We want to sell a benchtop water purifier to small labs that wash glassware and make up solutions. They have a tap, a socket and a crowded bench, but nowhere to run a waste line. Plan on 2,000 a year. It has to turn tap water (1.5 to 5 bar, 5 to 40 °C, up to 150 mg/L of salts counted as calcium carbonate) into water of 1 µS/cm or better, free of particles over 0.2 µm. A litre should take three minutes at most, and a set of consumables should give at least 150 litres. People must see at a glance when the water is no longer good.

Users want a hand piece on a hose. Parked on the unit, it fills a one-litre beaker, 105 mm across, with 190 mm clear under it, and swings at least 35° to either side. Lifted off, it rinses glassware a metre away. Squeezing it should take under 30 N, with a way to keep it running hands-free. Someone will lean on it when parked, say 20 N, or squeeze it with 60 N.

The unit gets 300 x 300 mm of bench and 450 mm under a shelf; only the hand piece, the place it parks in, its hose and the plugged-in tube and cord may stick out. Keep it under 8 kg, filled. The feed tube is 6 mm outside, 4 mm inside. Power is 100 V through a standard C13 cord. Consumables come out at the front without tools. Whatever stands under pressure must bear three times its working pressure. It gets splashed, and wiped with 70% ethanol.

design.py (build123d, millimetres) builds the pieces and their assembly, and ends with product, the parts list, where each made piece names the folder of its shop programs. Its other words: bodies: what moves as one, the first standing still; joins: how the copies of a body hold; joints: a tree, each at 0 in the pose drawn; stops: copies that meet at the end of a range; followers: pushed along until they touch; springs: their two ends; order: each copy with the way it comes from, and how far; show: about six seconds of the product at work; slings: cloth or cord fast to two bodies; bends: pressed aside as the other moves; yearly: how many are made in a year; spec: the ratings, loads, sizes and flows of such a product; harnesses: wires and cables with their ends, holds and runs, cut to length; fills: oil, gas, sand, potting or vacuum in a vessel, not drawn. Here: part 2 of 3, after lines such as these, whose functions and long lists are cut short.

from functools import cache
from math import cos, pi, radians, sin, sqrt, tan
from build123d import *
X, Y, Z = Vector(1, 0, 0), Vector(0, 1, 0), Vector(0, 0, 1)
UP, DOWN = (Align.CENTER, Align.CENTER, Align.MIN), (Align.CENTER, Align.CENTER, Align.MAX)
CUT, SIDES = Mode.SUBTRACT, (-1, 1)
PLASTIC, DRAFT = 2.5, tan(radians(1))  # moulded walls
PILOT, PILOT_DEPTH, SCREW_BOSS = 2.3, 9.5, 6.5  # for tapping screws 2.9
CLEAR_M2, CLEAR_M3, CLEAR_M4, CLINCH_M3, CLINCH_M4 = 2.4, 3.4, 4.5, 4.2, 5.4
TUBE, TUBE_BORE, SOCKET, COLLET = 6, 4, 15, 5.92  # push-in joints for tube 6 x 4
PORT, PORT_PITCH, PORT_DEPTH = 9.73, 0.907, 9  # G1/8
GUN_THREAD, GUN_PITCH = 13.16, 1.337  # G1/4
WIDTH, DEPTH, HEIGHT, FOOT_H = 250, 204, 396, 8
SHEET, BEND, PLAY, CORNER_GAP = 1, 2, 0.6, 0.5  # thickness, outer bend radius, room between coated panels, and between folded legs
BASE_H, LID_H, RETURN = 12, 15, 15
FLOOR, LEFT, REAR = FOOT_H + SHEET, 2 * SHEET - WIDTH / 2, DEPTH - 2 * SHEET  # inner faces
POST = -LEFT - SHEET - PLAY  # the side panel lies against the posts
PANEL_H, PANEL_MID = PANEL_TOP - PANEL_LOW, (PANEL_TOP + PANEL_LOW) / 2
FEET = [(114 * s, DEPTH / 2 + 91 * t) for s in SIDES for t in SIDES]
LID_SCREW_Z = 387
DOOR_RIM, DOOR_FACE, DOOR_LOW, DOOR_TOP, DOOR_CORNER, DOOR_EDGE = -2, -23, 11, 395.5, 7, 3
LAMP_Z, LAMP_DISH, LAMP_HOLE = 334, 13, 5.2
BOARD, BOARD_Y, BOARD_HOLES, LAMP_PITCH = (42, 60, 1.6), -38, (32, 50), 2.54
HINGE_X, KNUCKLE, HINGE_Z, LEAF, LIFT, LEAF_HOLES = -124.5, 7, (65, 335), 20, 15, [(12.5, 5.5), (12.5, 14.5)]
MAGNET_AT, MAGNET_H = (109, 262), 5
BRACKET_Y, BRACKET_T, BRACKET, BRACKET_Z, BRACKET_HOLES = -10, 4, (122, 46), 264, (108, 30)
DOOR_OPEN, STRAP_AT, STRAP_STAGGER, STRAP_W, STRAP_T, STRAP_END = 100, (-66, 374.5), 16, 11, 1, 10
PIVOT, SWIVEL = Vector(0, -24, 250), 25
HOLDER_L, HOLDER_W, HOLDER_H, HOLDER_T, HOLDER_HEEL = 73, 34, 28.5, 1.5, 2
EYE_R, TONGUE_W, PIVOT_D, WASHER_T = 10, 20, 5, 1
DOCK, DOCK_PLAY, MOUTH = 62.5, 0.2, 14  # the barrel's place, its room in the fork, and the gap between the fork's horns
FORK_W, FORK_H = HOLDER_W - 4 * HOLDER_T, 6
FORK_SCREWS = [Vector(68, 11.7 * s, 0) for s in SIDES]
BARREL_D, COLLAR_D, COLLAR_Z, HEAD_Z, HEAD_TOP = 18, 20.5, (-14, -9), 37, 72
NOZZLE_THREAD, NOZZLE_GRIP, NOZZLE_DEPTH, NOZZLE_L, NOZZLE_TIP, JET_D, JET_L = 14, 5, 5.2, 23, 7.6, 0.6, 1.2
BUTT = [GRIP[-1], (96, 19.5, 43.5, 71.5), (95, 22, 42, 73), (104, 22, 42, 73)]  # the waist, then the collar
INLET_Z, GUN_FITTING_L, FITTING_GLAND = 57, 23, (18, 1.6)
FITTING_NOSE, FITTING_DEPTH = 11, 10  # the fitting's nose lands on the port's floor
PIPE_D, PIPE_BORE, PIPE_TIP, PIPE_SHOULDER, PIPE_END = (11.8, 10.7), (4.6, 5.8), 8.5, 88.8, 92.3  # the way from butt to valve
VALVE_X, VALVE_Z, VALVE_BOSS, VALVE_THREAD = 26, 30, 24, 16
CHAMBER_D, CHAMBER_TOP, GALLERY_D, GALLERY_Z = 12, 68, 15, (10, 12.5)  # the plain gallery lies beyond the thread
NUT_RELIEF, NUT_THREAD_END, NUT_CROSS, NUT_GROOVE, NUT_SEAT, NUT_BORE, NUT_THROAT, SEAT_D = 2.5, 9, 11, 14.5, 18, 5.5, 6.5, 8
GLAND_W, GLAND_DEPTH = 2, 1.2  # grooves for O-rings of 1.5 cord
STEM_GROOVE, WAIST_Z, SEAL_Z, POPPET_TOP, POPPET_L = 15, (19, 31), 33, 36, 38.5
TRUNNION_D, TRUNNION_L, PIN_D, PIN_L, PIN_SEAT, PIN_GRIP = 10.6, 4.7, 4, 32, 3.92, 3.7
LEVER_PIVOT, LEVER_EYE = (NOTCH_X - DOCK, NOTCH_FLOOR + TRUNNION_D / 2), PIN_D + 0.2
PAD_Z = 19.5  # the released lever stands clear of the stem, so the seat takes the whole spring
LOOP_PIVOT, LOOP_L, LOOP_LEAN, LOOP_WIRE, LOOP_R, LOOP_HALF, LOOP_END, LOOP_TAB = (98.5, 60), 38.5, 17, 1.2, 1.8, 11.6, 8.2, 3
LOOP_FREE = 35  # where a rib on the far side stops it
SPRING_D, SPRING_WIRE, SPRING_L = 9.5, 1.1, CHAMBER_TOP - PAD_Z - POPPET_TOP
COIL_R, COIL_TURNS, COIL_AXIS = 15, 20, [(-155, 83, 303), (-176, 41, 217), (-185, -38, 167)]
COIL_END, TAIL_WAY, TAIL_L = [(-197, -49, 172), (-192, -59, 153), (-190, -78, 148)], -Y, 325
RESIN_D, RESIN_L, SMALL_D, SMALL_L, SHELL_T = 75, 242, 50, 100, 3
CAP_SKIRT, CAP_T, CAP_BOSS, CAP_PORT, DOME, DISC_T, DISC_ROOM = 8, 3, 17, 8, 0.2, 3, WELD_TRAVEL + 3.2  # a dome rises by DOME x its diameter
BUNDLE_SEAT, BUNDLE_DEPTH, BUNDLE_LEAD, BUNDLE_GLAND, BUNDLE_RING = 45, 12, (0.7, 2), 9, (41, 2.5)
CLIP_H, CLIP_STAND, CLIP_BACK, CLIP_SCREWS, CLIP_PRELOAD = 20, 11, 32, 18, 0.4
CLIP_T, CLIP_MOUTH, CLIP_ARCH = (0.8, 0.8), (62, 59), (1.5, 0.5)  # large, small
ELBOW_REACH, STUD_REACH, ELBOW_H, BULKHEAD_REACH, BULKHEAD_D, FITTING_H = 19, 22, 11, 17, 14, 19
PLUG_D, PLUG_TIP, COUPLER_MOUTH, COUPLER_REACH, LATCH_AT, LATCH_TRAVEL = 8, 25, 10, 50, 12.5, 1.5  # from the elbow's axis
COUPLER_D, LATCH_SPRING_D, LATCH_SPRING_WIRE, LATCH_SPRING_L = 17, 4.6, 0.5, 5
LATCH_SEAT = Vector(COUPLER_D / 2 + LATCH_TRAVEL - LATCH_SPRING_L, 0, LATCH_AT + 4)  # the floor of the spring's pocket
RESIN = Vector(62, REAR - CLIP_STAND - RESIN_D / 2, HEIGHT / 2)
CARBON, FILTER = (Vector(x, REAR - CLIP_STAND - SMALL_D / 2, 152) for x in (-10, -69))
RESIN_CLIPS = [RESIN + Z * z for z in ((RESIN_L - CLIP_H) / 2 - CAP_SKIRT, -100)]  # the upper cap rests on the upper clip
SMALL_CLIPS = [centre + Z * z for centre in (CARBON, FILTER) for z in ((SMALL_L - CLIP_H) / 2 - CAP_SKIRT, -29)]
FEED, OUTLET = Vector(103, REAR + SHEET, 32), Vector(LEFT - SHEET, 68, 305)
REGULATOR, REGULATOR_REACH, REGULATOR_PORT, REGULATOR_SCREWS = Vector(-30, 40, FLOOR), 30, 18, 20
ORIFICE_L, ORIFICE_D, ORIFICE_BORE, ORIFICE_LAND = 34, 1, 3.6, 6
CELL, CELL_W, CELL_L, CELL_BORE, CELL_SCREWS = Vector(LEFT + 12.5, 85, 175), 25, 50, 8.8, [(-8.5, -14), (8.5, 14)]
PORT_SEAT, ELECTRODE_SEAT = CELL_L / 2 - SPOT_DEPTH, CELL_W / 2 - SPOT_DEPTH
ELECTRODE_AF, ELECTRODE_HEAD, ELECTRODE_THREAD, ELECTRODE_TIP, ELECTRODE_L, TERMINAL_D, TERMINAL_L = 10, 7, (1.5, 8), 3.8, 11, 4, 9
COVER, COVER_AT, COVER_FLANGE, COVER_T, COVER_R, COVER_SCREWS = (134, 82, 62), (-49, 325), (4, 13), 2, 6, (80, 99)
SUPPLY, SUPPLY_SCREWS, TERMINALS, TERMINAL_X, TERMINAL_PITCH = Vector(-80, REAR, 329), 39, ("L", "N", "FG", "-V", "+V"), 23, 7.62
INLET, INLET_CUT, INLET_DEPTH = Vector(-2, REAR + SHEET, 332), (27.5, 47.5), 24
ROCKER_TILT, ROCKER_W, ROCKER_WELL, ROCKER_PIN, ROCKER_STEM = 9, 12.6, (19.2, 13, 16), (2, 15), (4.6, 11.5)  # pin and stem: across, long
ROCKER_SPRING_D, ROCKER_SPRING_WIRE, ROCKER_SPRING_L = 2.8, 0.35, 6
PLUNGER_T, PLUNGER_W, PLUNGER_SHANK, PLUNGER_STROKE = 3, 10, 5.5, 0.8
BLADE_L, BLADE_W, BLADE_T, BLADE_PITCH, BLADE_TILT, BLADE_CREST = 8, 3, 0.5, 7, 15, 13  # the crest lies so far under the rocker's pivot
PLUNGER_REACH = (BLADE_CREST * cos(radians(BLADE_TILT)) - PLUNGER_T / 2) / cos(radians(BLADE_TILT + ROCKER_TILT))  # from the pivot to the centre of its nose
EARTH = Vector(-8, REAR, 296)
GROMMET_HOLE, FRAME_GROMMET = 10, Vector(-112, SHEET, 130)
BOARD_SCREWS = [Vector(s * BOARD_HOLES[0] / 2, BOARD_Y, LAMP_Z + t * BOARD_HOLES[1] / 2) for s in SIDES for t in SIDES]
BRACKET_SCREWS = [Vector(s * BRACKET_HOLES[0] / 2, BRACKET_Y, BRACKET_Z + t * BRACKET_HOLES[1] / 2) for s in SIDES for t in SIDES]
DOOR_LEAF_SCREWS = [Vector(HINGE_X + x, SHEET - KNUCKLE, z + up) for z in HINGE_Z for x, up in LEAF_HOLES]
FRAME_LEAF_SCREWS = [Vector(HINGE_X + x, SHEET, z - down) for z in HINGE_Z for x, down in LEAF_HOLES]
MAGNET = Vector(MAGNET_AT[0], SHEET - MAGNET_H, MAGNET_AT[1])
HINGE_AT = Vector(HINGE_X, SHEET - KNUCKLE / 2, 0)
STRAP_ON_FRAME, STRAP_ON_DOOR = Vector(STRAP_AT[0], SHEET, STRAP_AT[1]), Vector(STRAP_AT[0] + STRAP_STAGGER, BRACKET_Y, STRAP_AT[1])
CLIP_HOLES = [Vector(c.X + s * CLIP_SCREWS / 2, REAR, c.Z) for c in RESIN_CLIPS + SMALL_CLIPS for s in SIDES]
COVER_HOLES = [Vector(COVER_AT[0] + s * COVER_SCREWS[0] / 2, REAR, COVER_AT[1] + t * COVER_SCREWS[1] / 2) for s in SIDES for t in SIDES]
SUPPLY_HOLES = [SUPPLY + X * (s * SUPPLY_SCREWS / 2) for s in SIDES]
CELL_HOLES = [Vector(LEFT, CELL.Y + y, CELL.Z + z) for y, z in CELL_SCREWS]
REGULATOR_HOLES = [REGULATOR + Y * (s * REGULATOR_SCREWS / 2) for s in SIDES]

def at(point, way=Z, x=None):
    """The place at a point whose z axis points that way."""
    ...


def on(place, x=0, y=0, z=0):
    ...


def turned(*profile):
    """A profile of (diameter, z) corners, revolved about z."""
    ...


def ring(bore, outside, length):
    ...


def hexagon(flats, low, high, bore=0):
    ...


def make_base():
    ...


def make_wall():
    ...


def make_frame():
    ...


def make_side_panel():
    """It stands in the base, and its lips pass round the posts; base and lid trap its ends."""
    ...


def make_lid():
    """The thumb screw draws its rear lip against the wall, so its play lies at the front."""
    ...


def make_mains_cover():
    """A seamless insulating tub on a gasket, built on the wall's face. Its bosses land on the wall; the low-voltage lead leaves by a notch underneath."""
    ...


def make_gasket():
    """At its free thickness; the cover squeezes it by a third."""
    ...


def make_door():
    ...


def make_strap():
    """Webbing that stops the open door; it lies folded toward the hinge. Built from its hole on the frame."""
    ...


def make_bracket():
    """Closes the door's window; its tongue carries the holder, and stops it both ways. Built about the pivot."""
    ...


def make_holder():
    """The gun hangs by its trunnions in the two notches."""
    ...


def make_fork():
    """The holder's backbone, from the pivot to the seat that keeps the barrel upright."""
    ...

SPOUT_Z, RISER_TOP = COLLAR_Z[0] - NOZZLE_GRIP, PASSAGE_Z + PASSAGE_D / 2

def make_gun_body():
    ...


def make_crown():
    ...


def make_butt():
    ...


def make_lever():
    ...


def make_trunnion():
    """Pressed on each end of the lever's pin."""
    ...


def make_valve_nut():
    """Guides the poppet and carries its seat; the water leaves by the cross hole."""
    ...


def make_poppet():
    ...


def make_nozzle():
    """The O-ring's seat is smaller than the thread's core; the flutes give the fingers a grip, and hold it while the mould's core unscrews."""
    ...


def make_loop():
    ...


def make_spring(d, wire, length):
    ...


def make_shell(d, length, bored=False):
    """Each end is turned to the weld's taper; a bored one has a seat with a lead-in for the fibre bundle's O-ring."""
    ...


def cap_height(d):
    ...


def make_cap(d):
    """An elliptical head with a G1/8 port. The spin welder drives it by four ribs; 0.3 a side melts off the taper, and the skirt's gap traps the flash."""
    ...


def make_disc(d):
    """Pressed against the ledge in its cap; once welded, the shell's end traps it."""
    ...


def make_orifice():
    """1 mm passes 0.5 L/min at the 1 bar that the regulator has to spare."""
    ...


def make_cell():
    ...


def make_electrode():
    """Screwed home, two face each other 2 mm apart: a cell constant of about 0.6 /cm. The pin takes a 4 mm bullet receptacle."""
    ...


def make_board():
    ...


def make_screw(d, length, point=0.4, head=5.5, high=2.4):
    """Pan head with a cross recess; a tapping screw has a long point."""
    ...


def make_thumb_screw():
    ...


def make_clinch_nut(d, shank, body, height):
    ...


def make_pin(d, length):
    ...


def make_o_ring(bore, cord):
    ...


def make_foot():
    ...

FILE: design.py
def make_hinge_leaf(up):
    """Shut, about the pin: up is -1 for the frame's leaf with the pin, 1 for the door's."""
    with BuildPart() as leaf:
        with BuildSketch():
            Circle(KNUCKLE / 2)
            with Locations((LEAF / 2, -up * (KNUCKLE - 1.5) / 2)):
                Rectangle(LEAF, 1.5)
        extrude(amount=up * LEAF)
        with Locations([at((x, 0, up * z), Y) for x, z in LEAF_HOLES]):
            Hole(CLEAR_M3 / 2)
        if up < 0:
            Cylinder(2, LIFT, align=UP)
        else:
            Hole(2.05)
    return leaf.part


def make_magnet():
    return turned((3.2, 0), (12, 0), (12, MAGNET_H), (6, MAGNET_H), (6, 2), (3.2, 2))


def tube_socket(reach):
    """The bore from the mouth to the tube's stop; the sprung collet and its O-ring are one band."""
    return (TUBE + 0.15, reach), (TUBE + 0.15, reach - 3), (COLLET, reach - 3.3), (COLLET, reach - 4), (TUBE + 0.15, reach - 4), (TUBE + 0.15, reach - SOCKET), (TUBE_BORE, reach - SOCKET)


def push_in(reach):
    """One leg of a push-in fitting with its release collar, along z."""
    return turned((TUBE_BORE, 0), (13, 0), (13, reach - 2.5), (8, reach - 2.5), (8, reach - 1.4), (10, reach - 1.4), (10, reach), *tube_socket(reach))


def make_elbow():
    legs = [at((0, 0, 0), X), at((0, 0, 0), -Z)]
    with BuildPart() as elbow:
        Box(13.5, 13.5, 13.5)
        fillet(elbow.edges(), 3)
        with Locations(legs):
            add(push_in(ELBOW_REACH))
            add(turned((0, ELBOW_REACH), *tube_socket(ELBOW_REACH), (TUBE_BORE, -2), (0, -2)), mode=CUT)
        Box(4.4, 4.4, 4.4, mode=CUT)
    return elbow.part


LEG = at(Z * ELBOW_H, X, Y)  # of an elbow on a stud


def make_stud_elbow(leg):
    """G1/8 with its seal; the body swivels on the stud."""
    with BuildPart() as elbow:
        add([turned((0, -6), (PORT, -6), (PORT, 0), (12, 0), (12, ELBOW_H + 5.5), (10, ELBOW_H + 7), (0, ELBOW_H + 7)), hexagon(14, 0, 4), LEG * leg])
        add(turned((0, -6), (TUBE_BORE + 0.4, -6), (TUBE_BORE + 0.4, ELBOW_H + 2.2), (0, ELBOW_H + 2.2)), mode=CUT)
        add(LEG * ring(0, TUBE_BORE, STUD_REACH), mode=CUT)
    return elbow.part


def make_coupling_plug():
    """Plug and socket each shut by a valve of their own when they part."""
    groove, neck = (LATCH_AT - 0.4, LATCH_AT + 1), PLUG_D - 2
    return make_stud_elbow(turned((TUBE_BORE, 0), (11, 0), (11, COUPLER_MOUTH), (PLUG_D, COUPLER_MOUTH), (PLUG_D, groove[0]), (neck, groove[0]), (neck, groove[1]),
                                  (PLUG_D, groove[1]), (PLUG_D, PLUG_TIP - 2.5), (neck - 0.4, PLUG_TIP), (TUBE_BORE, PLUG_TIP)))


def make_coupling_socket():
    """The O-ring that seals on the plug is a band in the bore."""
    bore, seal = PLUG_D + 0.15, PLUG_TIP - 5
    with BuildPart() as socket:
        add(turned((bore + 1, COUPLER_MOUTH), (COUPLER_D, COUPLER_MOUTH), (COUPLER_D, PLUG_TIP + 2), (13, PLUG_TIP + 5), (TUBE_BORE, PLUG_TIP + 5), (TUBE_BORE, PLUG_TIP + 0.5),
                   (bore, PLUG_TIP + 0.5), (bore, seal + 1), (PLUG_D - 0.08, seal + 1), (PLUG_D - 0.08, seal), (bore, seal - 0.3), (bore, COUPLER_MOUTH + 0.5)))
        add(Pos(0, 0, PLUG_TIP + 5) * push_in(COUPLER_REACH - PLUG_TIP - 5))
        with Locations((0, 0, LATCH_AT - 0.05)):
            Box(20, 12.2, 1.1, align=UP, mode=CUT)
        with Locations(at(LATCH_SEAT, X)):
            Cylinder(LATCH_SPRING_D / 2 + 0.15, LATCH_SPRING_L, align=UP, mode=CUT)
    return socket.part


def make_coupling_latch():
    """The sprung plate lies in the plug's groove until the thumb presses its button; its tail hooks behind the socket, and keeps it in when the plug is out."""
    button, tail = COUPLER_D / 2 + LATCH_TRAVEL, -COUPLER_D / 2
    with BuildPart() as latch:
        with BuildSketch(Plane.XZ), Locations((0, LATCH_AT)):
            Polygon((tail - 1, 0), (button + 1, 0), (button + 1, 12), (button, 12), (button, 1), (tail, 1), (tail, 3), (tail - 1, 3), align=None)
        extrude(amount=6, both=True)
        with Locations((LATCH_TRAVEL, 0, LATCH_AT)):
            Hole(PLUG_D / 2 + 0.55)
    return latch.part


def make_cell_fitting():
    with BuildPart() as fitting:
        add([push_in(FITTING_H), hexagon(14, 0, 4, 12), ring(TUBE_BORE, PORT, -6)])
    return fitting.part


def make_gun_fitting():
    with BuildPart() as fitting:
        add(turned((TUBE_BORE, -FITTING_DEPTH), (FITTING_NOSE, -FITTING_DEPTH), (FITTING_NOSE, 1 - PORT_DEPTH), (GUN_THREAD, 1 - PORT_DEPTH), (GUN_THREAD, 0), (17, 0), (17, 3),
                   (15, 5), (13, 5), (13, 19), (9, GUN_FITTING_L), (TUBE, GUN_FITTING_L), (TUBE, 8), (TUBE_BORE, 8)))
        add(hexagon(14, 5, 17, 12))
    return fitting.part


def make_bulkhead():
    with BuildPart() as bulkhead:
        with Locations(at((0, 0, 0), Z), at((0, 0, 0), -Z)):
            add(push_in(BULKHEAD_REACH))
        add([hexagon(17, 0, 4, 12), ring(12, BULKHEAD_D, -12)])
    return bulkhead.part


def make_coil():
    """The heat-set turns at rest, from the outlet's socket to the straight tail; they stretch to follow the gun."""
    axis, halves, mouth = ThreePointArc(COIL_AXIS), 2 * COIL_TURNS, OUTLET - X * BULKHEAD_REACH
    crests = [axis @ (k / halves) + axis.normal().cross(axis % (k / halves)) * COIL_R * (-1) ** k for k in range(halves + 1)]
    with BuildPart() as coil:
        with BuildLine():
            Line(mouth + X * SOCKET, mouth)
            turn = Spline(mouth, crests[0], tangents=(-X, axis.normal()))
            for crest in crests[1:]:
                turn = TangentArc(turn @ 1, crest, tangent=turn % 1)
            Spline(turn @ 1, *COIL_END, tangents=(turn % 1, TAIL_WAY), tangent_scalars=(1.1, 1))
        with BuildSketch(Plane(mouth + X * SOCKET, z_dir=-X)):
            Circle(TUBE / 2)
            Circle(TUBE_BORE / 2, mode=CUT)
        sweep()
    return coil.part


def make_regulator():
    with BuildPart() as regulator:
        add(turned((0, 0), (30, 0), (30, 27), (34, 27), (34, 33), (20, 37), (18, 48), (0, 48)))
        with Locations([at((0, 0, REGULATOR_PORT), X * s) for s in SIDES]):
            add(push_in(REGULATOR_REACH))
            Cylinder(TUBE_BORE / 2, REGULATOR_REACH, align=UP, mode=CUT)
        with GridLocations(0, REGULATOR_SCREWS, 1, 2):
            Cylinder(PILOT / 2, PILOT_DEPTH, align=UP, mode=CUT)
    return regulator.part


def make_clip(d, t, mouth, arch):
    """The cartridge lies on two shoulders; the arms arch clear of it, and press with their flared tips, which are drawn as they stand free."""
    heel, lip, tip = d / 2 + CLIP_STAND, 5, Rot(0, 0, mouth) * Pos(0, CLIP_PRELOAD - d / 2)
    shoulder = Vector(CLIP_BACK / 2, sqrt(d**2 - CLIP_BACK**2) / 2)
    with BuildPart() as clip:
        with BuildSketch():
            with BuildLine():
                Polyline((0, heel - t), (shoulder.X, heel - t), shoulder)
                arm = ThreePointArc(shoulder, (d / 2 + arch, 0), tip.position)
                JernArc(arm @ 1, arm % 1, lip, 90)
                offset(amount=t, side=Side.LEFT)
            make_face()
            mirror(about=Plane.YZ)
        extrude(amount=CLIP_H / 2, both=True)
        with Locations([at((s * CLIP_SCREWS / 2, heel, 0), Y) for s in SIDES]):
            Hole(CLEAR_M3 / 2, t)
    return clip.part


def make_fibres():
    """A potted bundle. The tall middle tuft is hydrophobic, and passes the air that gathers under the upper cap."""
    with BuildPart() as bundle:
        Cylinder(SMALL_D / 2 - 1.5, DISC_T, align=UP)
        Cylinder(BUNDLE_SEAT / 2 - 0.25, DISC_T + BUNDLE_DEPTH - 1, align=UP)
        add(Pos(0, 0, BUNDLE_GLAND - 1.6) * ring(BUNDLE_RING[0], SMALL_D, 3.2), mode=CUT)
        Cylinder(3, SMALL_L + 12, align=UP)
        with Locations((0, 0), *PolarLocations(8, 6).locations, *PolarLocations(16, 12).locations):
            Cylinder(3, 80, align=UP)
            Hole(2)
    return bundle.part


def make_supply():
    with BuildPart() as supply:
        Box(62.5, 51, 1.5, align=UP)
        with Locations((-7, 0, 0)):
            Box(48.5, 51, 28, align=UP)
        with Locations((-7, 0, 28)), GridLocations(8, 8, 4, 4):
            Cylinder(2.5, 2, mode=CUT)
        with Locations((TERMINAL_X, 0, 0)):
            Box(12, 5 * TERMINAL_PITCH, 15, align=UP)
            with GridLocations(0, TERMINAL_PITCH, 1, 6):
                Box(12, 1.5, 23, align=UP)
            with GridLocations(0, TERMINAL_PITCH, 1, 5):
                Cylinder(2.6, 17.5, align=UP)
        with GridLocations(SUPPLY_SCREWS, 0, 2, 1):
            Cylinder(1.5, 4, align=UP, mode=CUT)
    return supply.part


INLET_TABS = {"L": (-7, -15.5), "N": (7, -15.5), "E": (0, -11.5), "1": (-4, 10.5), "2": (-4, 17.5), "3": (4, 10.5), "4": (4, 17.5)}
ROCKER_AT = (0, 14, 2)


def gable(length, width, low, high):
    """A block whose underside and top slope both ways from x = 0, as the blade does."""
    drop = length / 2 * tan(radians(BLADE_TILT))
    with BuildPart() as block:
        with BuildSketch(Plane.XZ):
            Polygon((0, low), (length / 2, low - drop), (length / 2, high - drop), (0, high), align=None)
            mirror(about=Plane.YZ)
        extrude(amount=width / 2, both=True)
    return block.part


def make_inlet():
    """IEC 60320 C14. The ends of the switch's chamber stop the rocker's stem."""
    (stem_t, stem_l), tilt = ROCKER_STEM, radians(ROCKER_TILT)
    with BuildPart() as inlet:
        Box(31, 51.5, 3, align=UP)
        Box(INLET_CUT[0] - 0.4, INLET_CUT[1] - 0.4, INLET_DEPTH, align=DOWN)
        fillet(inlet.edges().filter_by(Axis.Z), 2)
        with BuildSketch(Plane.XY.offset(3)), Locations((0, -13.5)):
            Polygon((-12.3, -8.3), (12.3, -8.3), (12.3, 3.3), (7.3, 8.3), (-7.3, 8.3), (-12.3, 3.3), align=None)
        extrude(amount=-16.5, mode=CUT)
        with Locations([(*INLET_TABS[pin], -14) for pin in "LNE"]):
            Box(2, 4, 15.5, align=UP)
        with Locations([(*tab, -INLET_DEPTH) for tab in INLET_TABS.values()]):
            Box(0.8, 4.8, 8, align=DOWN)
        with Locations(ROCKER_AT):
            Box(*ROCKER_WELL, mode=CUT)
            Cylinder(ROCKER_PIN[0] / 2 + 0.05, ROCKER_PIN[1] + 0.4, rotation=(90, 0, 0), mode=CUT)
            add(gable(2 * stem_l * sin(tilt) + stem_t * cos(tilt), ROCKER_WELL[1], -BLADE_CREST - BLADE_T, 0), mode=CUT)
        with BuildSketch(Plane.XY.offset(3)):  # the fuse drawer
            Rectangle(24, 8)
            Rectangle(23, 7, mode=CUT)
        extrude(amount=-1.5, mode=CUT)
        with BuildSketch(Plane.XZ):  # the snaps, for a panel of 1.2 with its coat
            for s in SIDES:
                Polygon((s * 13.25, -1.25), (s * 14.75, -1.25), (s * 13.25, -8), align=None)
        extrude(amount=4, both=True)
    return inlet.part


def make_rocker():
    with BuildPart() as rocker:
        with BuildSketch(Plane.XZ):
            Polygon((-8.8, 3.2), (0, 1.8), (8.8, 3.2), (8.2, -3), (-8.2, -3), align=None)
        extrude(amount=ROCKER_W / 2, both=True)
        Cylinder(ROCKER_PIN[0] / 2, ROCKER_PIN[1], rotation=(90, 0, 0))
        Box(ROCKER_STEM[0], ROCKER_W, ROCKER_STEM[1], align=DOWN)
        with Locations(Z * -PLUNGER_REACH):  # the plunger's guide and the spring's pocket
            Box(PLUNGER_T + 0.2, PLUNGER_W + 0.2, PLUNGER_SHANK + PLUNGER_STROKE, align=UP, mode=CUT)
            Cylinder(ROCKER_SPRING_D / 2 + 0.1, PLUNGER_SHANK + ROCKER_SPRING_L, align=UP, mode=CUT)
    return rocker.part


def make_rocker_plunger():
    """Its round nose rides on the blades of both poles, and snaps over their crests."""
    with BuildPart() as plunger:
        Cylinder(PLUNGER_T / 2, PLUNGER_W, rotation=(90, 0, 0))
        Box(PLUNGER_T, PLUNGER_W, PLUNGER_SHANK, align=UP)
    return plunger.part


def make_contact_blade():
    """Greased."""
    return gable(BLADE_L, BLADE_W, -BLADE_T, 0)


def make_lamp():
    with BuildPart() as lamp:
        add(turned((0, 0), (5.8, 0), (5.8, 1), (5, 1), (5, 8.6), (0, 8.6)))
        fillet(lamp.edges().sort_by(Axis.Z)[-1], 2.4)
        with GridLocations(LAMP_PITCH, 0, 2, 1):
            Cylinder(0.35, 7, align=DOWN)
    return lamp.part


def make_grommet():
    bore, lip = GROMMET_HOLE - 3, GROMMET_HOLE + 4
    return turned((bore, 1.8), (lip, 1.8), (lip, 0), (GROMMET_HOLE, 0), (GROMMET_HOLE, -SHEET), (lip, -SHEET), (lip, -SHEET - 1.8), (bore, -SHEET - 1.8))


def make_tie_mount():
    with BuildPart() as mount:
        Box(12.5, 12.5, 1.2, align=UP)
        Box(7, 4, 4, align=UP)
        with Locations((0, 0, 1.2)):
            Box(3.4, 4, 1.6, align=UP, mode=CUT)
    return mount.part


# ---- Places

HOLDER = Location(PIVOT, (0, 0, -90 - SWIVEL))
GUN = HOLDER * Pos(DOCK, 0, 0)
VALVE, POPPET = GUN * Pos(VALVE_X, 0, VALVE_Z), GUN * Pos(VALVE_X, 0, PAD_Z)
GUN_PORT = GUN * at((BUTT[-1][0], 0, INLET_Z), X)
LOOP = GUN * Pos(LOOP_PIVOT[0], 0, LOOP_PIVOT[1]) * Rot(0, LOOP_LEAN, 0) * at((0, 0, 0), X, Y)
INLET_PLACE, SUPPLY_PLACE = at(INLET, Y, -X), at(SUPPLY, -Y, X)
ROCKER = INLET_PLACE * Pos(ROCKER_AT) * Rot(0, -ROCKER_TILT, 0)
PLUNGER = ROCKER * Pos(0, 0, -PLUNGER_REACH)
COVER_PLACE, PIVOT_TOP = at((COVER_AT[0], REAR, COVER_AT[1]), -Y, X), FORK_H + WASHER_T + BRACKET_T
ELECTRODES = [at(CELL + Y * (s * ELECTRODE_SEAT), Y * -s) for s in SIDES]
BUNDLE = Pos(FILTER - Z * (SMALL_L / 2 + DISC_T))
ORIFICE = REGULATOR + Vector(SOCKET - REGULATOR_REACH, 0, REGULATOR_PORT)
TIE_MOUNTS = [at((-70, DOOR_FACE + PLASTIC, 350), Y, X), at((-104, DOOR_FACE + PLASTIC, 305), Y, Z), at((-112, SHEET, 165), -Y, Z),
              at((LEFT, 35, 165), X, Z), at((LEFT, 60, 255), X, Y), at((LEFT, 140, 255), X, Y)]


def ends(centre, length):
    """The lower and the upper end of a cartridge's shell."""
    return [at(centre + Z * (s * length / 2), Z * s) for s in SIDES]


def cap_ports(centre, d, length, *headings):
    """The places of a cartridge's lower and upper elbow, each with its leg toward its heading."""
    return [at(end.position, end.z_axis.direction, X.rotate(Axis.Z, heading)) for end, heading in zip(ends(centre, length + 2 * cap_height(d)), headings)]


RESIN_ENDS, SMALL_ENDS = ends(RESIN, RESIN_L), ends(CARBON, SMALL_L) + ends(FILTER, SMALL_L)
FILTER_OUTLET, FILTER_INLET = cap_ports(FILTER, SMALL_D, SMALL_L, 245, 270)  # its outlet alone has no coupling, so it fits in one place and one way up
COUPLINGS = cap_ports(RESIN, RESIN_D, RESIN_L, 240, 245) + cap_ports(CARBON, SMALL_D, SMALL_L, 245, 270) + [FILTER_INLET]
ORIFICE_ELBOW = at(ORIFICE - X * (ORIFICE_L + ELBOW_REACH - SOCKET), -X, Y)

if __name__ == "__main__":
    tapping_screw, bulkhead, tie_mount = make_screw(2.9, 9.5, 2.3), make_bulkhead(), make_tie_mount()
    plug, coupler, latch = make_coupling_plug(), make_coupling_socket(), make_coupling_latch()
    clinch_m3, clinch_m4 = make_clinch_nut(3, CLINCH_M3, 6.3, 1.5), make_clinch_nut(4, CLINCH_M4, 7.9, 2)
    hinges, ports = [Pos(HINGE_AT + Z * z) for z in HINGE_Z], [at(FEED, Y), at(OUTLET, -X)]
    strap_ends = at(STRAP_ON_FRAME - Y * STRAP_T, -Y), at(STRAP_ON_DOOR + Y * STRAP_T, Y)
    assembly = Compound(children=[
        Location() * make_base(),  # Base-1
        Location() * make_wall(),  # Wall-1
        Location() * make_frame(),  # Frame-1
        Location() * make_side_panel(),  # Side panel-1
        Location() * make_lid(),  # Lid-1
        at((0, REAR, LID_SCREW_Z), -Y) * clinch_m4,  # Lid nut-1
        at((0, DEPTH, LID_SCREW_Z), Y) * make_thumb_screw(),  # Thumb screw-1
        *[Pos(*foot, FLOOR) * clinch_m4 for foot in FEET],  # Foot nut
        *[Pos(*foot, FOOT_H) * make_foot() for foot in FEET],  # Foot
        *[place * make_hinge_leaf(-1) for place in hinges],  # Frame leaf
        *[at(p + Y * SHEET, Y) * clinch_m3 for p in FRAME_LEAF_SCREWS],  # Hinge nut
        *[at(p - Y * 1.5, -Y) * make_screw(3, 6) for p in FRAME_LEAF_SCREWS],  # Hinge screw
        Location() * make_door(),  # Door-1
        *[place * make_hinge_leaf(1) for place in hinges],  # Door leaf
        *[at(p + Y * 1.5, Y) * tapping_screw for p in DOOR_LEAF_SCREWS],  # Leaf screw
        at(MAGNET, Y) * make_magnet(),  # Magnet-1
        at(MAGNET + Y * 2, Y) * tapping_screw,  # Magnet screw-1
        at(STRAP_ON_FRAME, -Y, -X) * make_strap(),  # Check strap-1
        at(STRAP_ON_FRAME + Y * SHEET, Y) * clinch_m3,  # Strap nut-1
        *[end * ring(3.2, 7, 0.5) for end in strap_ends],  # Strap washer
        strap_ends[0] * Pos(0, 0, 0.5) * make_screw(3, 6),  # Strap screw-1
        strap_ends[1] * Pos(0, 0, 0.5) * tapping_screw,  # Strap door screw-1
        at((0, BOARD_Y, LAMP_Z), Y, -X) * make_board(),  # Board-1
        at((0, BOARD_Y - 4, LAMP_Z), -Y, X) * make_lamp(),  # Lamp-1
        *[at(p + Y * BOARD[2], Y) * tapping_screw for p in BOARD_SCREWS],  # Board screw
        Pos(PIVOT) * make_bracket(),  # Bracket-1
        *[at(p + Y * BRACKET_T, Y) * make_screw(2.9, 13, 2.3) for p in BRACKET_SCREWS],  # Bracket screw
        HOLDER * make_holder(),  # Holder-1
        HOLDER * make_fork(),  # Fork-1
        *[HOLDER * at(p - Z * HOLDER_T, -Z) * make_screw(2, 6, 0.3, 4, 1.6) for p in FORK_SCREWS],  # Fork screw
        HOLDER * Pos(0, 0, -HOLDER_T) * make_pin(PIVOT_D, 25),  # Pivot stud-1
        HOLDER * Pos(0, 0, FORK_H) * ring(5.3, 2 * EYE_R, WASHER_T),  # Friction washer-1
        HOLDER * Pos(0, 0, PIVOT_TOP) * ring(5.3, 10, 1),  # Pivot washer-1
        HOLDER * Pos(0, 0, PIVOT_TOP + 1) * ring(5.3, 10, 0.5),  # Wave washer-1
        HOLDER * Pos(0, 0, PIVOT_TOP + 1.5) * hexagon(8, 0, 6.2, 5),  # Pivot nut-1
        GUN * make_gun_body(),  # Gun body-1
        GUN * make_crown(),  # Crown-1
        GUN * make_butt(),  # Butt-1
        GUN * at((PIPE_SHOULDER + GLAND_DEPTH, 0, INLET_Z), X) * make_o_ring(PIPE_TIP, 1.5),  # Pipe seal-1
        GUN * make_lever(),  # Lever-1
        GUN * at((LEVER_PIVOT[0], -PIN_L / 2, LEVER_PIVOT[1]), Y) * make_pin(PIN_D, PIN_L),  # Lever pin-1
        *[GUN * at((LEVER_PIVOT[0], s * (PIN_L / 2 - PIN_GRIP), LEVER_PIVOT[1]), Y * s) * make_trunnion() for s in SIDES],  # Trunnion
        LOOP * make_loop(),  # Loop-1
        VALVE * make_valve_nut(),  # Valve nut-1
        VALVE * Pos(0, 0, NUT_RELIEF / 2) * make_o_ring(14, 1.5),  # Nut seal-1
        VALVE * Pos(0, 0, NUT_GROOVE + GLAND_W / 2) * make_o_ring(9.5, 1.5),  # Sleeve seal-1
        POPPET * make_poppet(),  # Poppet-1
        POPPET * Pos(0, 0, STEM_GROOVE + GLAND_W / 2) * make_o_ring(3, 1.5),  # Stem seal-1
        POPPET * Pos(0, 0, SEAL_Z) * make_o_ring(4, 2),  # Seat seal-1
        POPPET * Pos(0, 0, POPPET_TOP) * make_spring(SPRING_D, SPRING_WIRE, SPRING_L),  # Valve spring-1
        GUN * Pos(0, 0, COLLAR_Z[0]) * make_nozzle(),  # Nozzle-1
        GUN * Pos(0, 0, SPOUT_Z - GLAND_DEPTH / 2) * make_o_ring(9.5, 1.5),  # Nozzle seal-1
        GUN_PORT * make_gun_fitting(),  # Gun fitting-1
        GUN_PORT * Pos(0, 0, -FITTING_GLAND[1] / 2) * make_o_ring(13, 2),  # Fitting seal-1
        *[place * bulkhead for place in ports],  # Bulkhead
        *[place * hexagon(17, -SHEET - 4, -SHEET, BULKHEAD_D) for place in ports],  # Bulkhead nut
        Location() * make_coil(),  # Coiled tube-1
        Pos(REGULATOR) * make_regulator(),  # Regulator-1
        *[at(p - Z * SHEET, -Z) * tapping_screw for p in REGULATOR_HOLES],  # Regulator screw
        at(ORIFICE, -X) * make_orifice(),  # Orifice-1
        ORIFICE_ELBOW * make_elbow(),  # Elbow-1
        FILTER_OUTLET * make_stud_elbow(push_in(STUD_REACH)),  # Stud elbow-1
        *[place * plug for place in COUPLINGS],  # Coupling plug
        *[place * LEG * coupler for place in COUPLINGS],  # Coupling socket
        *[place * LEG * latch for place in COUPLINGS],  # Coupling latch
        *[place * LEG * at(LATCH_SEAT, X) * make_spring(LATCH_SPRING_D, LATCH_SPRING_WIRE, LATCH_SPRING_L) for place in COUPLINGS],  # Latch spring
        *[Pos(p) * make_clip(RESIN_D, CLIP_T[0], CLIP_MOUTH[0], CLIP_ARCH[0]) for p in RESIN_CLIPS],  # Large clip
        *[Pos(p) * make_clip(SMALL_D, CLIP_T[1], CLIP_MOUTH[1], CLIP_ARCH[1]) for p in SMALL_CLIPS],  # Small clip
        *[at(p + Y * SHEET, Y) * make_screw(3, 6) for p in CLIP_HOLES],  # Clip screw
        *[at(p - Y * CLIP_T[k >= 4], -Y) * hexagon(5.5, 0, 2.4, 3) for k, p in enumerate(CLIP_HOLES)],  # Clip nut
        Pos(RESIN) * make_shell(RESIN_D, RESIN_L),  # Resin shell-1
        *[end * make_cap(RESIN_D) for end in RESIN_ENDS],  # Large cap
        *[end * make_disc(RESIN_D) for end in RESIN_ENDS],  # Large filter disc
        *[Pos(p) * make_shell(SMALL_D, SMALL_L, bored=True) for p in (CARBON, FILTER)],  # Small shell
        *[end * make_cap(SMALL_D) for end in SMALL_ENDS],  # Small cap
        *[end * make_disc(SMALL_D) for end in SMALL_ENDS[:2]],  # Small filter disc
        BUNDLE * make_fibres(),  # Fibre bundle-1
        BUNDLE * Pos(0, 0, BUNDLE_GLAND) * make_o_ring(*BUNDLE_RING),  # Bundle seal-1
        Pos(CELL) * make_cell(),  # Sensor block-1
        *[at(p - X * SHEET, -X) * tapping_screw for p in CELL_HOLES],  # Sensor screw
        *[end * make_cell_fitting() for end in ends(CELL, 2 * PORT_SEAT)],  # Sensor fitting
        *[place * make_electrode() for place in ELECTRODES],  # Electrode
        *[place * Pos(0, 0, GLAND_DEPTH / 2) * make_o_ring(5, 1.5) for place in ELECTRODES],  # Electrode seal
        INLET_PLACE * make_inlet(),  # Mains inlet-1
        ROCKER * make_rocker(),  # Rocker-1
        PLUNGER * make_rocker_plunger(),  # Rocker plunger-1
        PLUNGER * Pos(0, 0, PLUNGER_SHANK) * make_spring(ROCKER_SPRING_D, ROCKER_SPRING_WIRE, ROCKER_SPRING_L),  # Rocker spring-1
        *[INLET_PLACE * Pos(ROCKER_AT) * Pos(0, s * BLADE_PITCH / 2, -BLADE_CREST) * make_contact_blade() for s in SIDES],  # Contact blade
        SUPPLY_PLACE * make_supply(),  # Power supply-1
        *[at(p + Y * SHEET, Y) * make_screw(3, 4) for p in SUPPLY_HOLES],  # Supply screw
        at(EARTH + Y * SHEET, -Y) * make_pin(4, 12),  # Earth stud-1
        *[at(EARTH - Y * lift, -Y) * hexagon(7, 0, 3.2, 4) for lift in (0, 4.8)],  # Earth nut
        COVER_PLACE * make_mains_cover(),  # Mains cover-1
        COVER_PLACE * make_gasket(),  # Cover gasket-1
        *[at(p + Y * SHEET, Y) * tapping_screw for p in COVER_HOLES],  # Cover screw
        at(FRAME_GROMMET, -Y) * make_grommet(),  # Grommet-1
        *[place * tie_mount for place in TIE_MOUNTS],  # Tie mount
    ])


# ---- The product

OUT, ACROSS = HOLDER.x_axis.direction, HOLDER.y_axis.direction
SWIVEL_STOP, UNDOCK, LEVER_SHUT, LEVER_FULL, LOOP_IN = 42.5, 45, -10.3, 1.1, -10
ROCKER_ON, NOZZLE_OFF, SCREW_OUT, UNCLIP, UNCOUPLE = 2 * ROCKER_TILT, 360 * NOZZLE_GRIP, 360 * 12, 55, PLUG_TIP - COUPLER_MOUTH + 1
STROKE, LEVER_PLAY = VALVE_Z + NUT_SEAT - PAD_Z - SEAL_Z, 2.1  # the poppet on its seat, and the lever's free swing up to it


def each(name, count):
    return [f"{name}-{k + 1}" for k in range(count)]


def one(*names):
    return [f"{name}-1" for name in names]


def put(copies, way, travel=20):
    return {"put": [copies] if isinstance(copies, str) else copies, "from": way, "travel": travel}


def group(name, first, *steps):
    return {"group": name, "steps": [{"put": [first]}, *steps]}


def thread(male, d, pitch, start, end):
    return {"male": male, "d": d, "pitch": pitch, "from": start, "to": end}


def cap_thread(d):
    return [thread(False, PORT, PORT_PITCH, Z * cap_height(d), Z * (cap_height(d) - CAP_PORT))]


def made(folder, material, finish, **more):
    return {"folder": folder, "material": material, "finish": finish, **more}


def bought(name, material, finish, grams, **more):
    return {"bought": name, "material": material, "finish": finish, "grams": grams, **more}


def o_ring(size):
    return {"bought": f"ORING {size}", "material": "rubber EPDM"}


PAINT, NATURAL, WHITE, STAINLESS = "#ecece9 paint", "#e4e0dc plastic", "white plastic", "stainless steel"
HINGE, SWITCHED_INLET = "lift-off flag hinge 40 x 40 x 1.5, left, plain holes", "IEC appliance inlet with switch and fuse, C14, 250 V 10 A, snap-in, rocker 3 N"
COUPLING, STUD_THREAD = "quick coupling for water with thumb latch, valved both sides, swivel elbow G1/8 with seal to 6 mm tube, 8 bar, latch 4 to 8 N", [thread(True, PORT, PORT_PITCH, Z * 0, Z * -6)]
CLEAN_PP = "PP medical"  # water stands in the cartridges for days, and must leach nothing
PIECES = {
    "Base": made("base", "steel DC01", PAINT),
    "Wall": made("wall", "steel DC01", PAINT),
    "Frame": made("frame", "steel DC01", PAINT),
    "Side panel": made("side_panel", "steel DC01", PAINT),
    "Lid": made("lid", "steel DC01", PAINT),
    "Mains cover": made("mains_cover", "ABS V0", "dark grey plastic"),
    "Cover gasket": made("cover_gasket", "foam", "black rubber"),  # closed-cell EPDM, self-adhesive
    "Check strap": made("check_strap", "fabric", "light grey plastic"),
    "Door": made("door", "ABS", "#cbc9de plastic"),
    "Bracket": made("bracket", "mild steel S235", "dark grey paint"),
    "Holder": made("holder", "steel DC01", "#dad6d0 paint"),
    "Fork": made("fork", "aluminium 5052-H32", "aluminium"),
    "Gun body": made("gun_body", "PP", NATURAL, threads=[thread(True, NOZZLE_THREAD, 1, Z * SPOUT_Z, Z * COLLAR_Z[0]),
                                                         thread(False, VALVE_THREAD, 1, (VALVE_X, 0, VALVE_Z + NUT_RELIEF), (VALVE_X, 0, VALVE_Z + GALLERY_Z[0]))]),
    "Crown": made("crown", "PP", NATURAL),

    "Butt": made("butt", "PP", NATURAL, threads=[thread(False, GUN_THREAD, GUN_PITCH, (BUTT[-1][0] - FITTING_GLAND[1], 0, INLET_Z), (BUTT[-1][0] - PORT_DEPTH, 0, INLET_Z))]),
    "Lever": made("lever", "PP", NATURAL),
    "Trunnion": made("trunnion", "acetal (POM)", NATURAL),
    "Nozzle": made("nozzle", "PP", NATURAL, threads=[thread(False, NOZZLE_THREAD, 1, Z * 0, Z * -NOZZLE_DEPTH)]),
    "Valve nut": made("valve_nut", "acetal (POM)", NATURAL, threads=[thread(True, VALVE_THREAD, 1, Z * NUT_RELIEF, Z * NUT_THREAD_END)]),
    "Poppet": made("poppet", "acetal (POM)", NATURAL),
    "Valve spring": made("valve_spring", "stainless steel 304", STAINLESS),
    "Loop": made("loop", "stainless steel 304", STAINLESS),
    "Resin shell": made("resin_shell", CLEAN_PP, WHITE),
    "Small shell": made("small_shell", CLEAN_PP, WHITE),
    "Large cap": made("large_cap", CLEAN_PP, WHITE, threads=cap_thread(RESIN_D)),
    "Small cap": made("small_cap", CLEAN_PP, WHITE, threads=cap_thread(SMALL_D)),
    "Orifice": made("orifice", "acetal (POM)", WHITE),
    "Sensor block": made("sensor_block", "acetal (POM)", WHITE, threads=[
        *[thread(False, PORT, PORT_PITCH, Z * (s * PORT_SEAT), Z * (s * (PORT_SEAT - PORT_DEPTH))) for s in SIDES],
        *[thread(False, 5, 0.8, Y * (s * (ELECTRODE_SEAT - GLAND_DEPTH)), Y * (s * CELL_BORE / 2)) for s in SIDES]]),
    "Electrode": made("electrode", "stainless steel 316", STAINLESS, threads=[thread(True, 5, 0.8, *(Z * z for z in ELECTRODE_THREAD))]),
    "Board": made("board", "FR4", "green plastic"),
    **{name: {"bought": "TAPPING 2.9x9.5"} for name in ("Leaf screw", "Magnet screw", "Board screw", "Strap door screw", "Cover screw", "Regulator screw", "Sensor screw")},
    **{name: {"bought": size} for name, size in {
        "Lid nut": "CLINCH M4", "Foot nut": "CLINCH M4", "Hinge nut": "CLINCH M3", "Strap nut": "CLINCH M3", "Hinge screw": "ISO7045 M3x6", "Strap screw": "ISO7045 M3x6", "Strap washer": "ISO7089 M3",
        "Clip screw": "ISO7045 M3x6", "Clip nut": "ISO4032 M3", "Fork screw": "ISO7045 M2x6", "Supply screw": "ISO7045 M3x4", "Earth stud": "STUD M4x12", "Earth nut": "ISO4032 M4", "Pivot stud": "STUD M5x25",
        "Pivot washer": "NYLON M5", "Wave washer": "DIN137 M5", "Pivot nut": "ISO7040 M5", "Bracket screw": "TAPPING 2.9x13"}.items()},
    "Lever pin": {"bought": "ISO2338 4x32", "material": "stainless steel 303", "finish": STAINLESS},
    "Nut seal": o_ring("14x1.5"), "Sleeve seal": o_ring("9.5x1.5"), "Stem seal": o_ring("3x1.5"), "Pipe seal": o_ring("8.5x1.5"),
    "Seat seal": o_ring("4x2"), "Nozzle seal": o_ring("9.5x1.5"), "Fitting seal": o_ring("13x2"), "Electrode seal": o_ring("5x1.5"), "Bundle seal": o_ring("41x2.5"),
    "Friction washer": bought("large nylon washer 5.3 x 20 x 1", "PA6", WHITE, 0.3),
    "Thumb screw": bought("knurled thumb screw M4 x 8, low, head 16 x 3.5", "stainless steel 303", STAINLESS, 6, threads=[thread(True, 4, 0.7, Z * 0, Z * -8)]),
    "Foot": bought("rubber foot with stud 16 x 8, M4 x 8", "rubber", "black rubber", 4, threads=[thread(True, 4, 0.7, Z * 0, Z * 8)]),
    "Frame leaf": bought(HINGE, "stainless steel 304", STAINLESS, 12),
    "Door leaf": bought(HINGE, "stainless steel 304", STAINLESS, 8),
    "Magnet": bought("pot magnet 12 x 5 with counterbore, 15 N", "neodymium in steel", "nickel", 4),
    "Lamp": bought("LED lamp 5 mm, red and green, two leads, 2 V 10 mA", "epoxy", "#6b6258 plastic", 0.3),
    "Gun fitting": bought("compression fitting G1/4, 6 mm tube, 10 bar", "PP", NATURAL, 4, threads=[thread(True, GUN_THREAD, GUN_PITCH, Z * -FITTING_GLAND[1], Z * (1 - PORT_DEPTH))]),
    "Sensor fitting": bought("push-in water fitting G1/8 with seal, 6 mm tube, 10 bar", "PP", WHITE, 3, threads=STUD_THREAD),
    "Bulkhead": bought("push-in bulkhead union M14x1, 6 mm tube, 10 bar", "PP", WHITE, 6, threads=[thread(True, BULKHEAD_D, 1, Z * 0, Z * -12)]),
    "Bulkhead nut": bought("hex lock nut M14x1, 17 across flats", "PA6", WHITE, 1, threads=[thread(False, BULKHEAD_D, 1, Z * -SHEET, Z * (-SHEET - 4))]),
    "Coiled tube": bought("coiled PU hose 6 x 4, 2.5 m, with a straight tail", "TPU", "#f1eee6 plastic", 40, flexible=True, tube=TUBE),
    "Elbow": bought("push-in union elbow for water, 6 mm tube, 10 bar", "PP", "light grey plastic", 5),
    "Stud elbow": bought("push-in swivel elbow for water, G1/8 with seal, 6 mm tube, 10 bar", "PP", "light grey plastic", 5, threads=STUD_THREAD),
    "Coupling plug": bought(COUPLING, "acetal (POM)", WHITE, 5, threads=STUD_THREAD),
    "Coupling socket": bought(COUPLING, "acetal (POM)", WHITE, 8),
    "Coupling latch": bought(COUPLING, "stainless steel 304", STAINLESS, 2),
    "Latch spring": bought(COUPLING, "stainless spring steel 301", STAINLESS, 0.1),  # 3 active coils, 6.5 long when free
    "Regulator": bought("water pressure regulator, 10 bar in, proof 15 bar, 1.5 bar out, push-in 6 mm", "acetal (POM)", "light grey plastic", 60),
    "Large clip": bought("spring clip for a 75 mm cartridge, 20 x 0.8", "stainless spring steel 301", STAINLESS, 25, flexible=True),
    "Small clip": bought("spring clip for a 50 mm cartridge, 20 x 0.8", "stainless spring steel 301", STAINLESS, 19, flexible=True),
    "Large filter disc": bought("porous PE filter disc 72.3 x 3, 100 um", "HDPE", WHITE, 6),
    "Small filter disc": bought("porous PE filter disc 47.3 x 3, 100 um", "HDPE", WHITE, 2),
    "Fibre bundle": bought("hollow-fibre membrane filter bundle 0.1 um with hydrophobic vent fibres, potted, 45 x 112", "PSU", WHITE, 40),
    "Mains inlet": bought(SWITCHED_INLET, "PA6", "black plastic", 27),
    "Rocker": bought(SWITCHED_INLET, "PC", "red plastic", 1.5),
    "Rocker plunger": bought(SWITCHED_INLET, "PA6 V0", WHITE, 0.2),
    "Rocker spring": bought(SWITCHED_INLET, "stainless spring steel 301", STAINLESS, 0.05),  # 6 active coils, 7.8 long when free
    "Contact blade": bought(SWITCHED_INLET, "brass C260", "silver", 0.1),
    "Power supply": bought("enclosed power supply 100 V AC to 5 V 15 W", "aluminium", "aluminium", 130,
                           threads=[thread(False, 3, 0.5, (s * SUPPLY_SCREWS / 2, 0, 0), (s * SUPPLY_SCREWS / 2, 0, 4)) for s in SIDES]),
    "Grommet": bought("rubber grommet for a 10 mm hole, 10 x 7, 1 mm panel", "rubber", "black rubber", 0.5),
    "Tie mount": bought("self-adhesive cable tie mount 12.5 x 12.5", "PA6", WHITE, 0.3),
}

BODIES = {
    "cabinet": ["Base-1"],
    "door": one("Door", "Magnet", "Magnet screw", "Board", "Lamp", "Bracket", "Strap door screw") + ["Strap washer-2"]
    + each("Door leaf", 2) + each("Leaf screw", 4) + each("Board screw", 4) + each("Bracket screw", 4) + each("Tie mount", 2),
    "holder": one("Holder", "Fork", "Pivot stud", "Friction washer", "Pivot washer", "Wave washer", "Pivot nut") + each("Fork screw", 2),
    "gun": one("Gun body", "Crown", "Butt", "Lever pin", "Valve nut", "Nut seal", "Sleeve seal", "Valve spring", "Gun fitting", "Fitting seal", "Pipe seal") + each("Trunnion", 2),
    "lever": ["Lever-1"], "poppet": one("Poppet", "Stem seal", "Seat seal"), "loop": ["Loop-1"], "nozzle": one("Nozzle", "Nozzle seal"),
    "rocker": one("Rocker", "Rocker spring"), "plunger": ["Rocker plunger-1"], "thumb screw": ["Thumb screw-1"], "lid": ["Lid-1"], "side": ["Side panel-1"],
    "resin": ["Resin shell-1"] + each("Large cap", 2) + each("Large filter disc", 2) + each("Coupling plug", 2),
    **{f"{body} {k + 1}": [f"{piece}-{k + 1}" for piece in pieces]
       for body, pieces in (("coupler", ["Coupling socket", "Latch spring"]), ("latch", ["Coupling latch"])) for k in range(len(COUPLINGS))},
}


def joint(name, kind, base, point, axis, span, **more):
    return {"name": name, "type": kind, "on": base, "moves": name, "at": point, "axis": axis, "range": span, **more}


def coupling_joints(k, leg):
    point, latch = on(leg, z=LATCH_AT), f"Coupling latch-{k}"
    return (joint(f"coupler {k}", "slide", "resin" if k <= 2 else "cabinet", point, leg.z_axis.direction, [0, UNCOUPLE], comes_out=True,
                  holds_by=[latch, f"Coupling plug-{k}"], after={"door": DOOR_OPEN, f"latch {k}": LATCH_TRAVEL}),
            joint(f"latch {k}", "slide", f"coupler {k}", point, -leg.x_axis.direction, [0, LATCH_TRAVEL], holds_by=[latch, f"Coupling socket-{k}"], after={"door": DOOR_OPEN}))


JOINTS = [
    joint("door", "hinge", "cabinet", HINGE_AT + Z * HINGE_Z[0], -Z, [0, DOOR_OPEN], holds_by=one("Magnet", "Frame")),
    joint("holder", "hinge", "door", PIVOT, Z, [SWIVEL - SWIVEL_STOP, SWIVEL + SWIVEL_STOP], holds_by=one("Friction washer", "Bracket")),
    joint("gun", "slide", "holder", on(GUN), Z, [0, UNDOCK], comes_out=True),
    joint("lever", "hinge", "gun", on(GUN, LEVER_PIVOT[0], 0, LEVER_PIVOT[1]), -ACROSS, [LEVER_SHUT, LEVER_FULL], after={"loop": LOOP_FREE}, holds_by=one("Loop", "Lever")),
    joint("poppet", "slide", "gun", on(POPPET), Z, [STROKE, 0.8]),
    joint("loop", "hinge", "gun", on(GUN, LOOP_PIVOT[0], 0, LOOP_PIVOT[1]), -ACROSS, [LOOP_IN, LOOP_FREE], after={"lever": LEVER_FULL}, holds_by=one("Loop", "Butt")),
    joint("nozzle", "screw", "gun", on(GUN), -Z, [0, NOZZLE_OFF], pitch=1, comes_out=True),
    joint("rocker", "hinge", "cabinet", on(INLET_PLACE, *ROCKER_AT), Z, [0, ROCKER_ON], holds_by=one("Rocker plunger", "Contact blade")),
    joint("plunger", "slide", "rocker", on(PLUNGER), PLUNGER.z_axis.direction, [0, PLUNGER_STROKE]),
    joint("thumb screw", "screw", "cabinet", (0, DEPTH, LID_SCREW_Z), Y, [0, SCREW_OUT], pitch=0.7, comes_out=True),
    joint("lid", "slide", "cabinet", (0, DEPTH / 2, HEIGHT), Z, [0, HEIGHT], loose=True, after={"thumb screw": SCREW_OUT}),
    joint("side", "slide", "cabinet", (POST, DEPTH / 2, PANEL_MID), Z, [0, PANEL_H - BASE_H], comes_out=True, holds_by="hand", after={"thumb screw": SCREW_OUT, "lid": HEIGHT}),
    joint("resin", "slide", "cabinet", RESIN, -Y, [0, UNCLIP], comes_out=True, holds_by=one("Large clip", "Resin shell"), after={"door": DOOR_OPEN}),
    *[move for k, place in enumerate(COUPLINGS, 1) for move in coupling_joints(k, place * LEG)],
]

JOINS = [
    *[[a, b, "weld"] for a, b in (one("Wall", "Base"), one("Frame", "Base"), one("Frame", "Wall"))],  # spot welds
    *[[cap, "Gun body-1", "weld"] for cap in one("Crown", "Butt")],  # ultrasonic
    *[[cap, "Resin shell-1", "weld"] for cap in each("Large cap", 2)],  # spin welds
    *[[cap, f"Small shell-{k // 2 + 1}", "weld"] for k, cap in enumerate(each("Small cap", 4))],
    *[[f"{size} filter disc-{k}", f"{size} cap-{k}", "press"] for size in ("Large", "Small") for k in (1, 2)],
    *[[clip, f"Small shell-{k // 2 + 1}", "clamp"] for k, clip in enumerate(each("Small clip", 4))],
    *[[fitting, "Orifice-1", "press"] for fitting in one("Elbow", "Regulator")],  # push-in joints
    ["Bulkhead-2", "Coiled tube-1", "clamp"],  # the collet's jaws bite into the soft tube
    *[[nut, "Base-1", "press"] for nut in each("Foot nut", 4)],
    *[[nut, "Frame-1", "press"] for nut in each("Hinge nut", 4)],
    *[[trunnion, "Lever pin-1", "press"] for trunnion in each("Trunnion", 2)],
    *[[*pair, "press"] for pair in (one("Lid nut", "Wall"), one("Strap nut", "Frame"), one("Earth stud", "Wall"), one("Pivot stud", "Holder"), one("Lever pin", "Gun body"))],
    *[[*pair, "snap"] for pair in (one("Mains inlet", "Wall"), one("Grommet", "Frame"))],
    ["Cover gasket-1", "Wall-1", "glue"],
    *[[mount, base, "glue"] for mount, base in zip(each("Tie mount", 6), one("Door", "Door", "Frame", "Wall", "Wall", "Wall"))],
    *[["Bundle seal-1", seat, "press"] for seat in ("Fibre bundle-1", "Small shell-2")],
    ["Lamp-1", "Board-1", "solder"],
]


def capped(size, k):
    return group(f"{size} end {k}", f"{size} cap-{k}", put(f"{size} filter disc-{k}", Z if k == 1 else -Z))


def coupling(k, way):
    return put([f"Coupling {part}-{k}" for part in ("plug", "socket", "latch")] + [f"Latch spring-{k}"], way)


ORDER = [
    {"put": ["Base-1"]}, put(each("Foot nut", 4), Z),
    group("wall", "Wall-1", put("Lid nut-1", -Y), put("Earth stud-1", Y)), put("@wall", Z),
    group("frame", "Frame-1", put(each("Hinge nut", 4) + ["Strap nut-1"], Y)), put("@frame", Z, HEIGHT),
    put(each("Foot", 4), -Z), put(each("Frame leaf", 2), -Y), put(each("Hinge screw", 4), -Y), put(["Grommet-1", "Tie mount-3"], -Y), put(each("Tie mount", 6)[3:], X),
    put("Bulkhead-1", Y), put("Bulkhead nut-1", -Y), put("Bulkhead-2", -X), put("Bulkhead nut-2", X),
    put(each("Large clip", 2) + each("Small clip", 4), -Y), put(each("Clip screw", 12), Y), put(each("Clip nut", 12), -Y, 8),
    group("regulator", "Regulator-1", put("Orifice-1", -X), put("Elbow-1", -X)), put("@regulator", Z), put(each("Regulator screw", 2), -Z),
    group("sensor", "Sensor block-1", *[put(f"{name}-{k + 1}", way * s) for k, s in enumerate(SIDES)
                                        for name, way in (("Sensor fitting", Z), ("Electrode seal", Y), ("Electrode", Y))]),
    put("@sensor", X), put(each("Sensor screw", 2), -X),
    put(one("Mains inlet", "Rocker", "Rocker plunger", "Rocker spring") + each("Contact blade", 2), Y, 40),
    put("Power supply-1", -Y), put(each("Supply screw", 2), Y), put("Earth nut-1", -Y), put("Earth nut-2", -Y),
    put("Cover gasket-1", -Y, 65), put("Mains cover-1", -Y, 65), put(each("Cover screw", 4), Y),
    capped("Small", 1), capped("Small", 2), group("carbon", "Small shell-1", put("@Small end 1", -Z), put("@Small end 2", Z), coupling(3, -Z), coupling(4, Z)), put("@carbon", -Y, DEPTH),
    group("bundle", "Fibre bundle-1", put("Bundle seal-1", Z, SMALL_L + 10)),
    group("filter", "Small shell-2", put("@bundle", -Z, SMALL_L + 15), put("Small cap-3", -Z), put("Small cap-4", Z), put("Stud elbow-1", -Z), coupling(5, Z)), put("@filter", -Y, DEPTH),
    capped("Large", 1), capped("Large", 2), group("resin", "Resin shell-1", put("@Large end 1", -Z), put("@Large end 2", Z), coupling(1, -Z), coupling(2, Z)), put("@resin", -Y, DEPTH),
    group("holder", "Holder-1", put("Pivot stud-1", -Z), *[put(copy, Z, 30) for copy in one("Fork", "Friction washer", "Bracket", "Pivot washer", "Wave washer", "Pivot nut")]),
    group("board", "Board-1", put("Lamp-1", -Y)),
    group("door", "Door-1", put("@board", Y, 50), put(each("Door leaf", 2) + each("Tie mount", 2) + ["Magnet-1"], Y, 40), put("@holder", -OUT, 110), put(each("Fork screw", 2), -Z),
          put(each("Board screw", 4) + each("Leaf screw", 4) + each("Bracket screw", 4) + ["Magnet screw-1"], Y, 50)),
    put("Check strap-1", -Y), *[{"put": [copy], "path": [Y * -6.05, Z * 40]} for copy in one("Strap washer", "Strap screw")],
    {"put": ["@door"], "path": [Z * (LIFT + 1), Y * -30]}, put("Strap washer-2", Y, 40), put("Strap door screw-1", Y, 40),
    group("poppet", "Poppet-1", put(one("Stem seal", "Seat seal"), -Z, 40)),
    group("valve", "Valve nut-1", put(one("Nut seal", "Sleeve seal"), Z), put("@poppet", Z, 40), put("Valve spring-1", Z)),
    group("nozzle", "Nozzle-1", put("Nozzle seal-1", Z)),
    group("fitting", "Gun fitting-1", put("Fitting seal-1", -OUT)),
    group("gun", "Gun body-1", put("Crown-1", Z), put("Pipe seal-1", OUT), put("Butt-1", OUT), put("@valve", -Z, 45), put("Lever-1", OUT - Z * 0.1, 60), put("Lever pin-1", -ACROSS, 35),
          put("Trunnion-1", -ACROSS), put("Trunnion-2", ACROSS), put("@nozzle", -Z), put("@fitting", OUT), {"put": ["Loop-1"], "in_place": "opened"}),
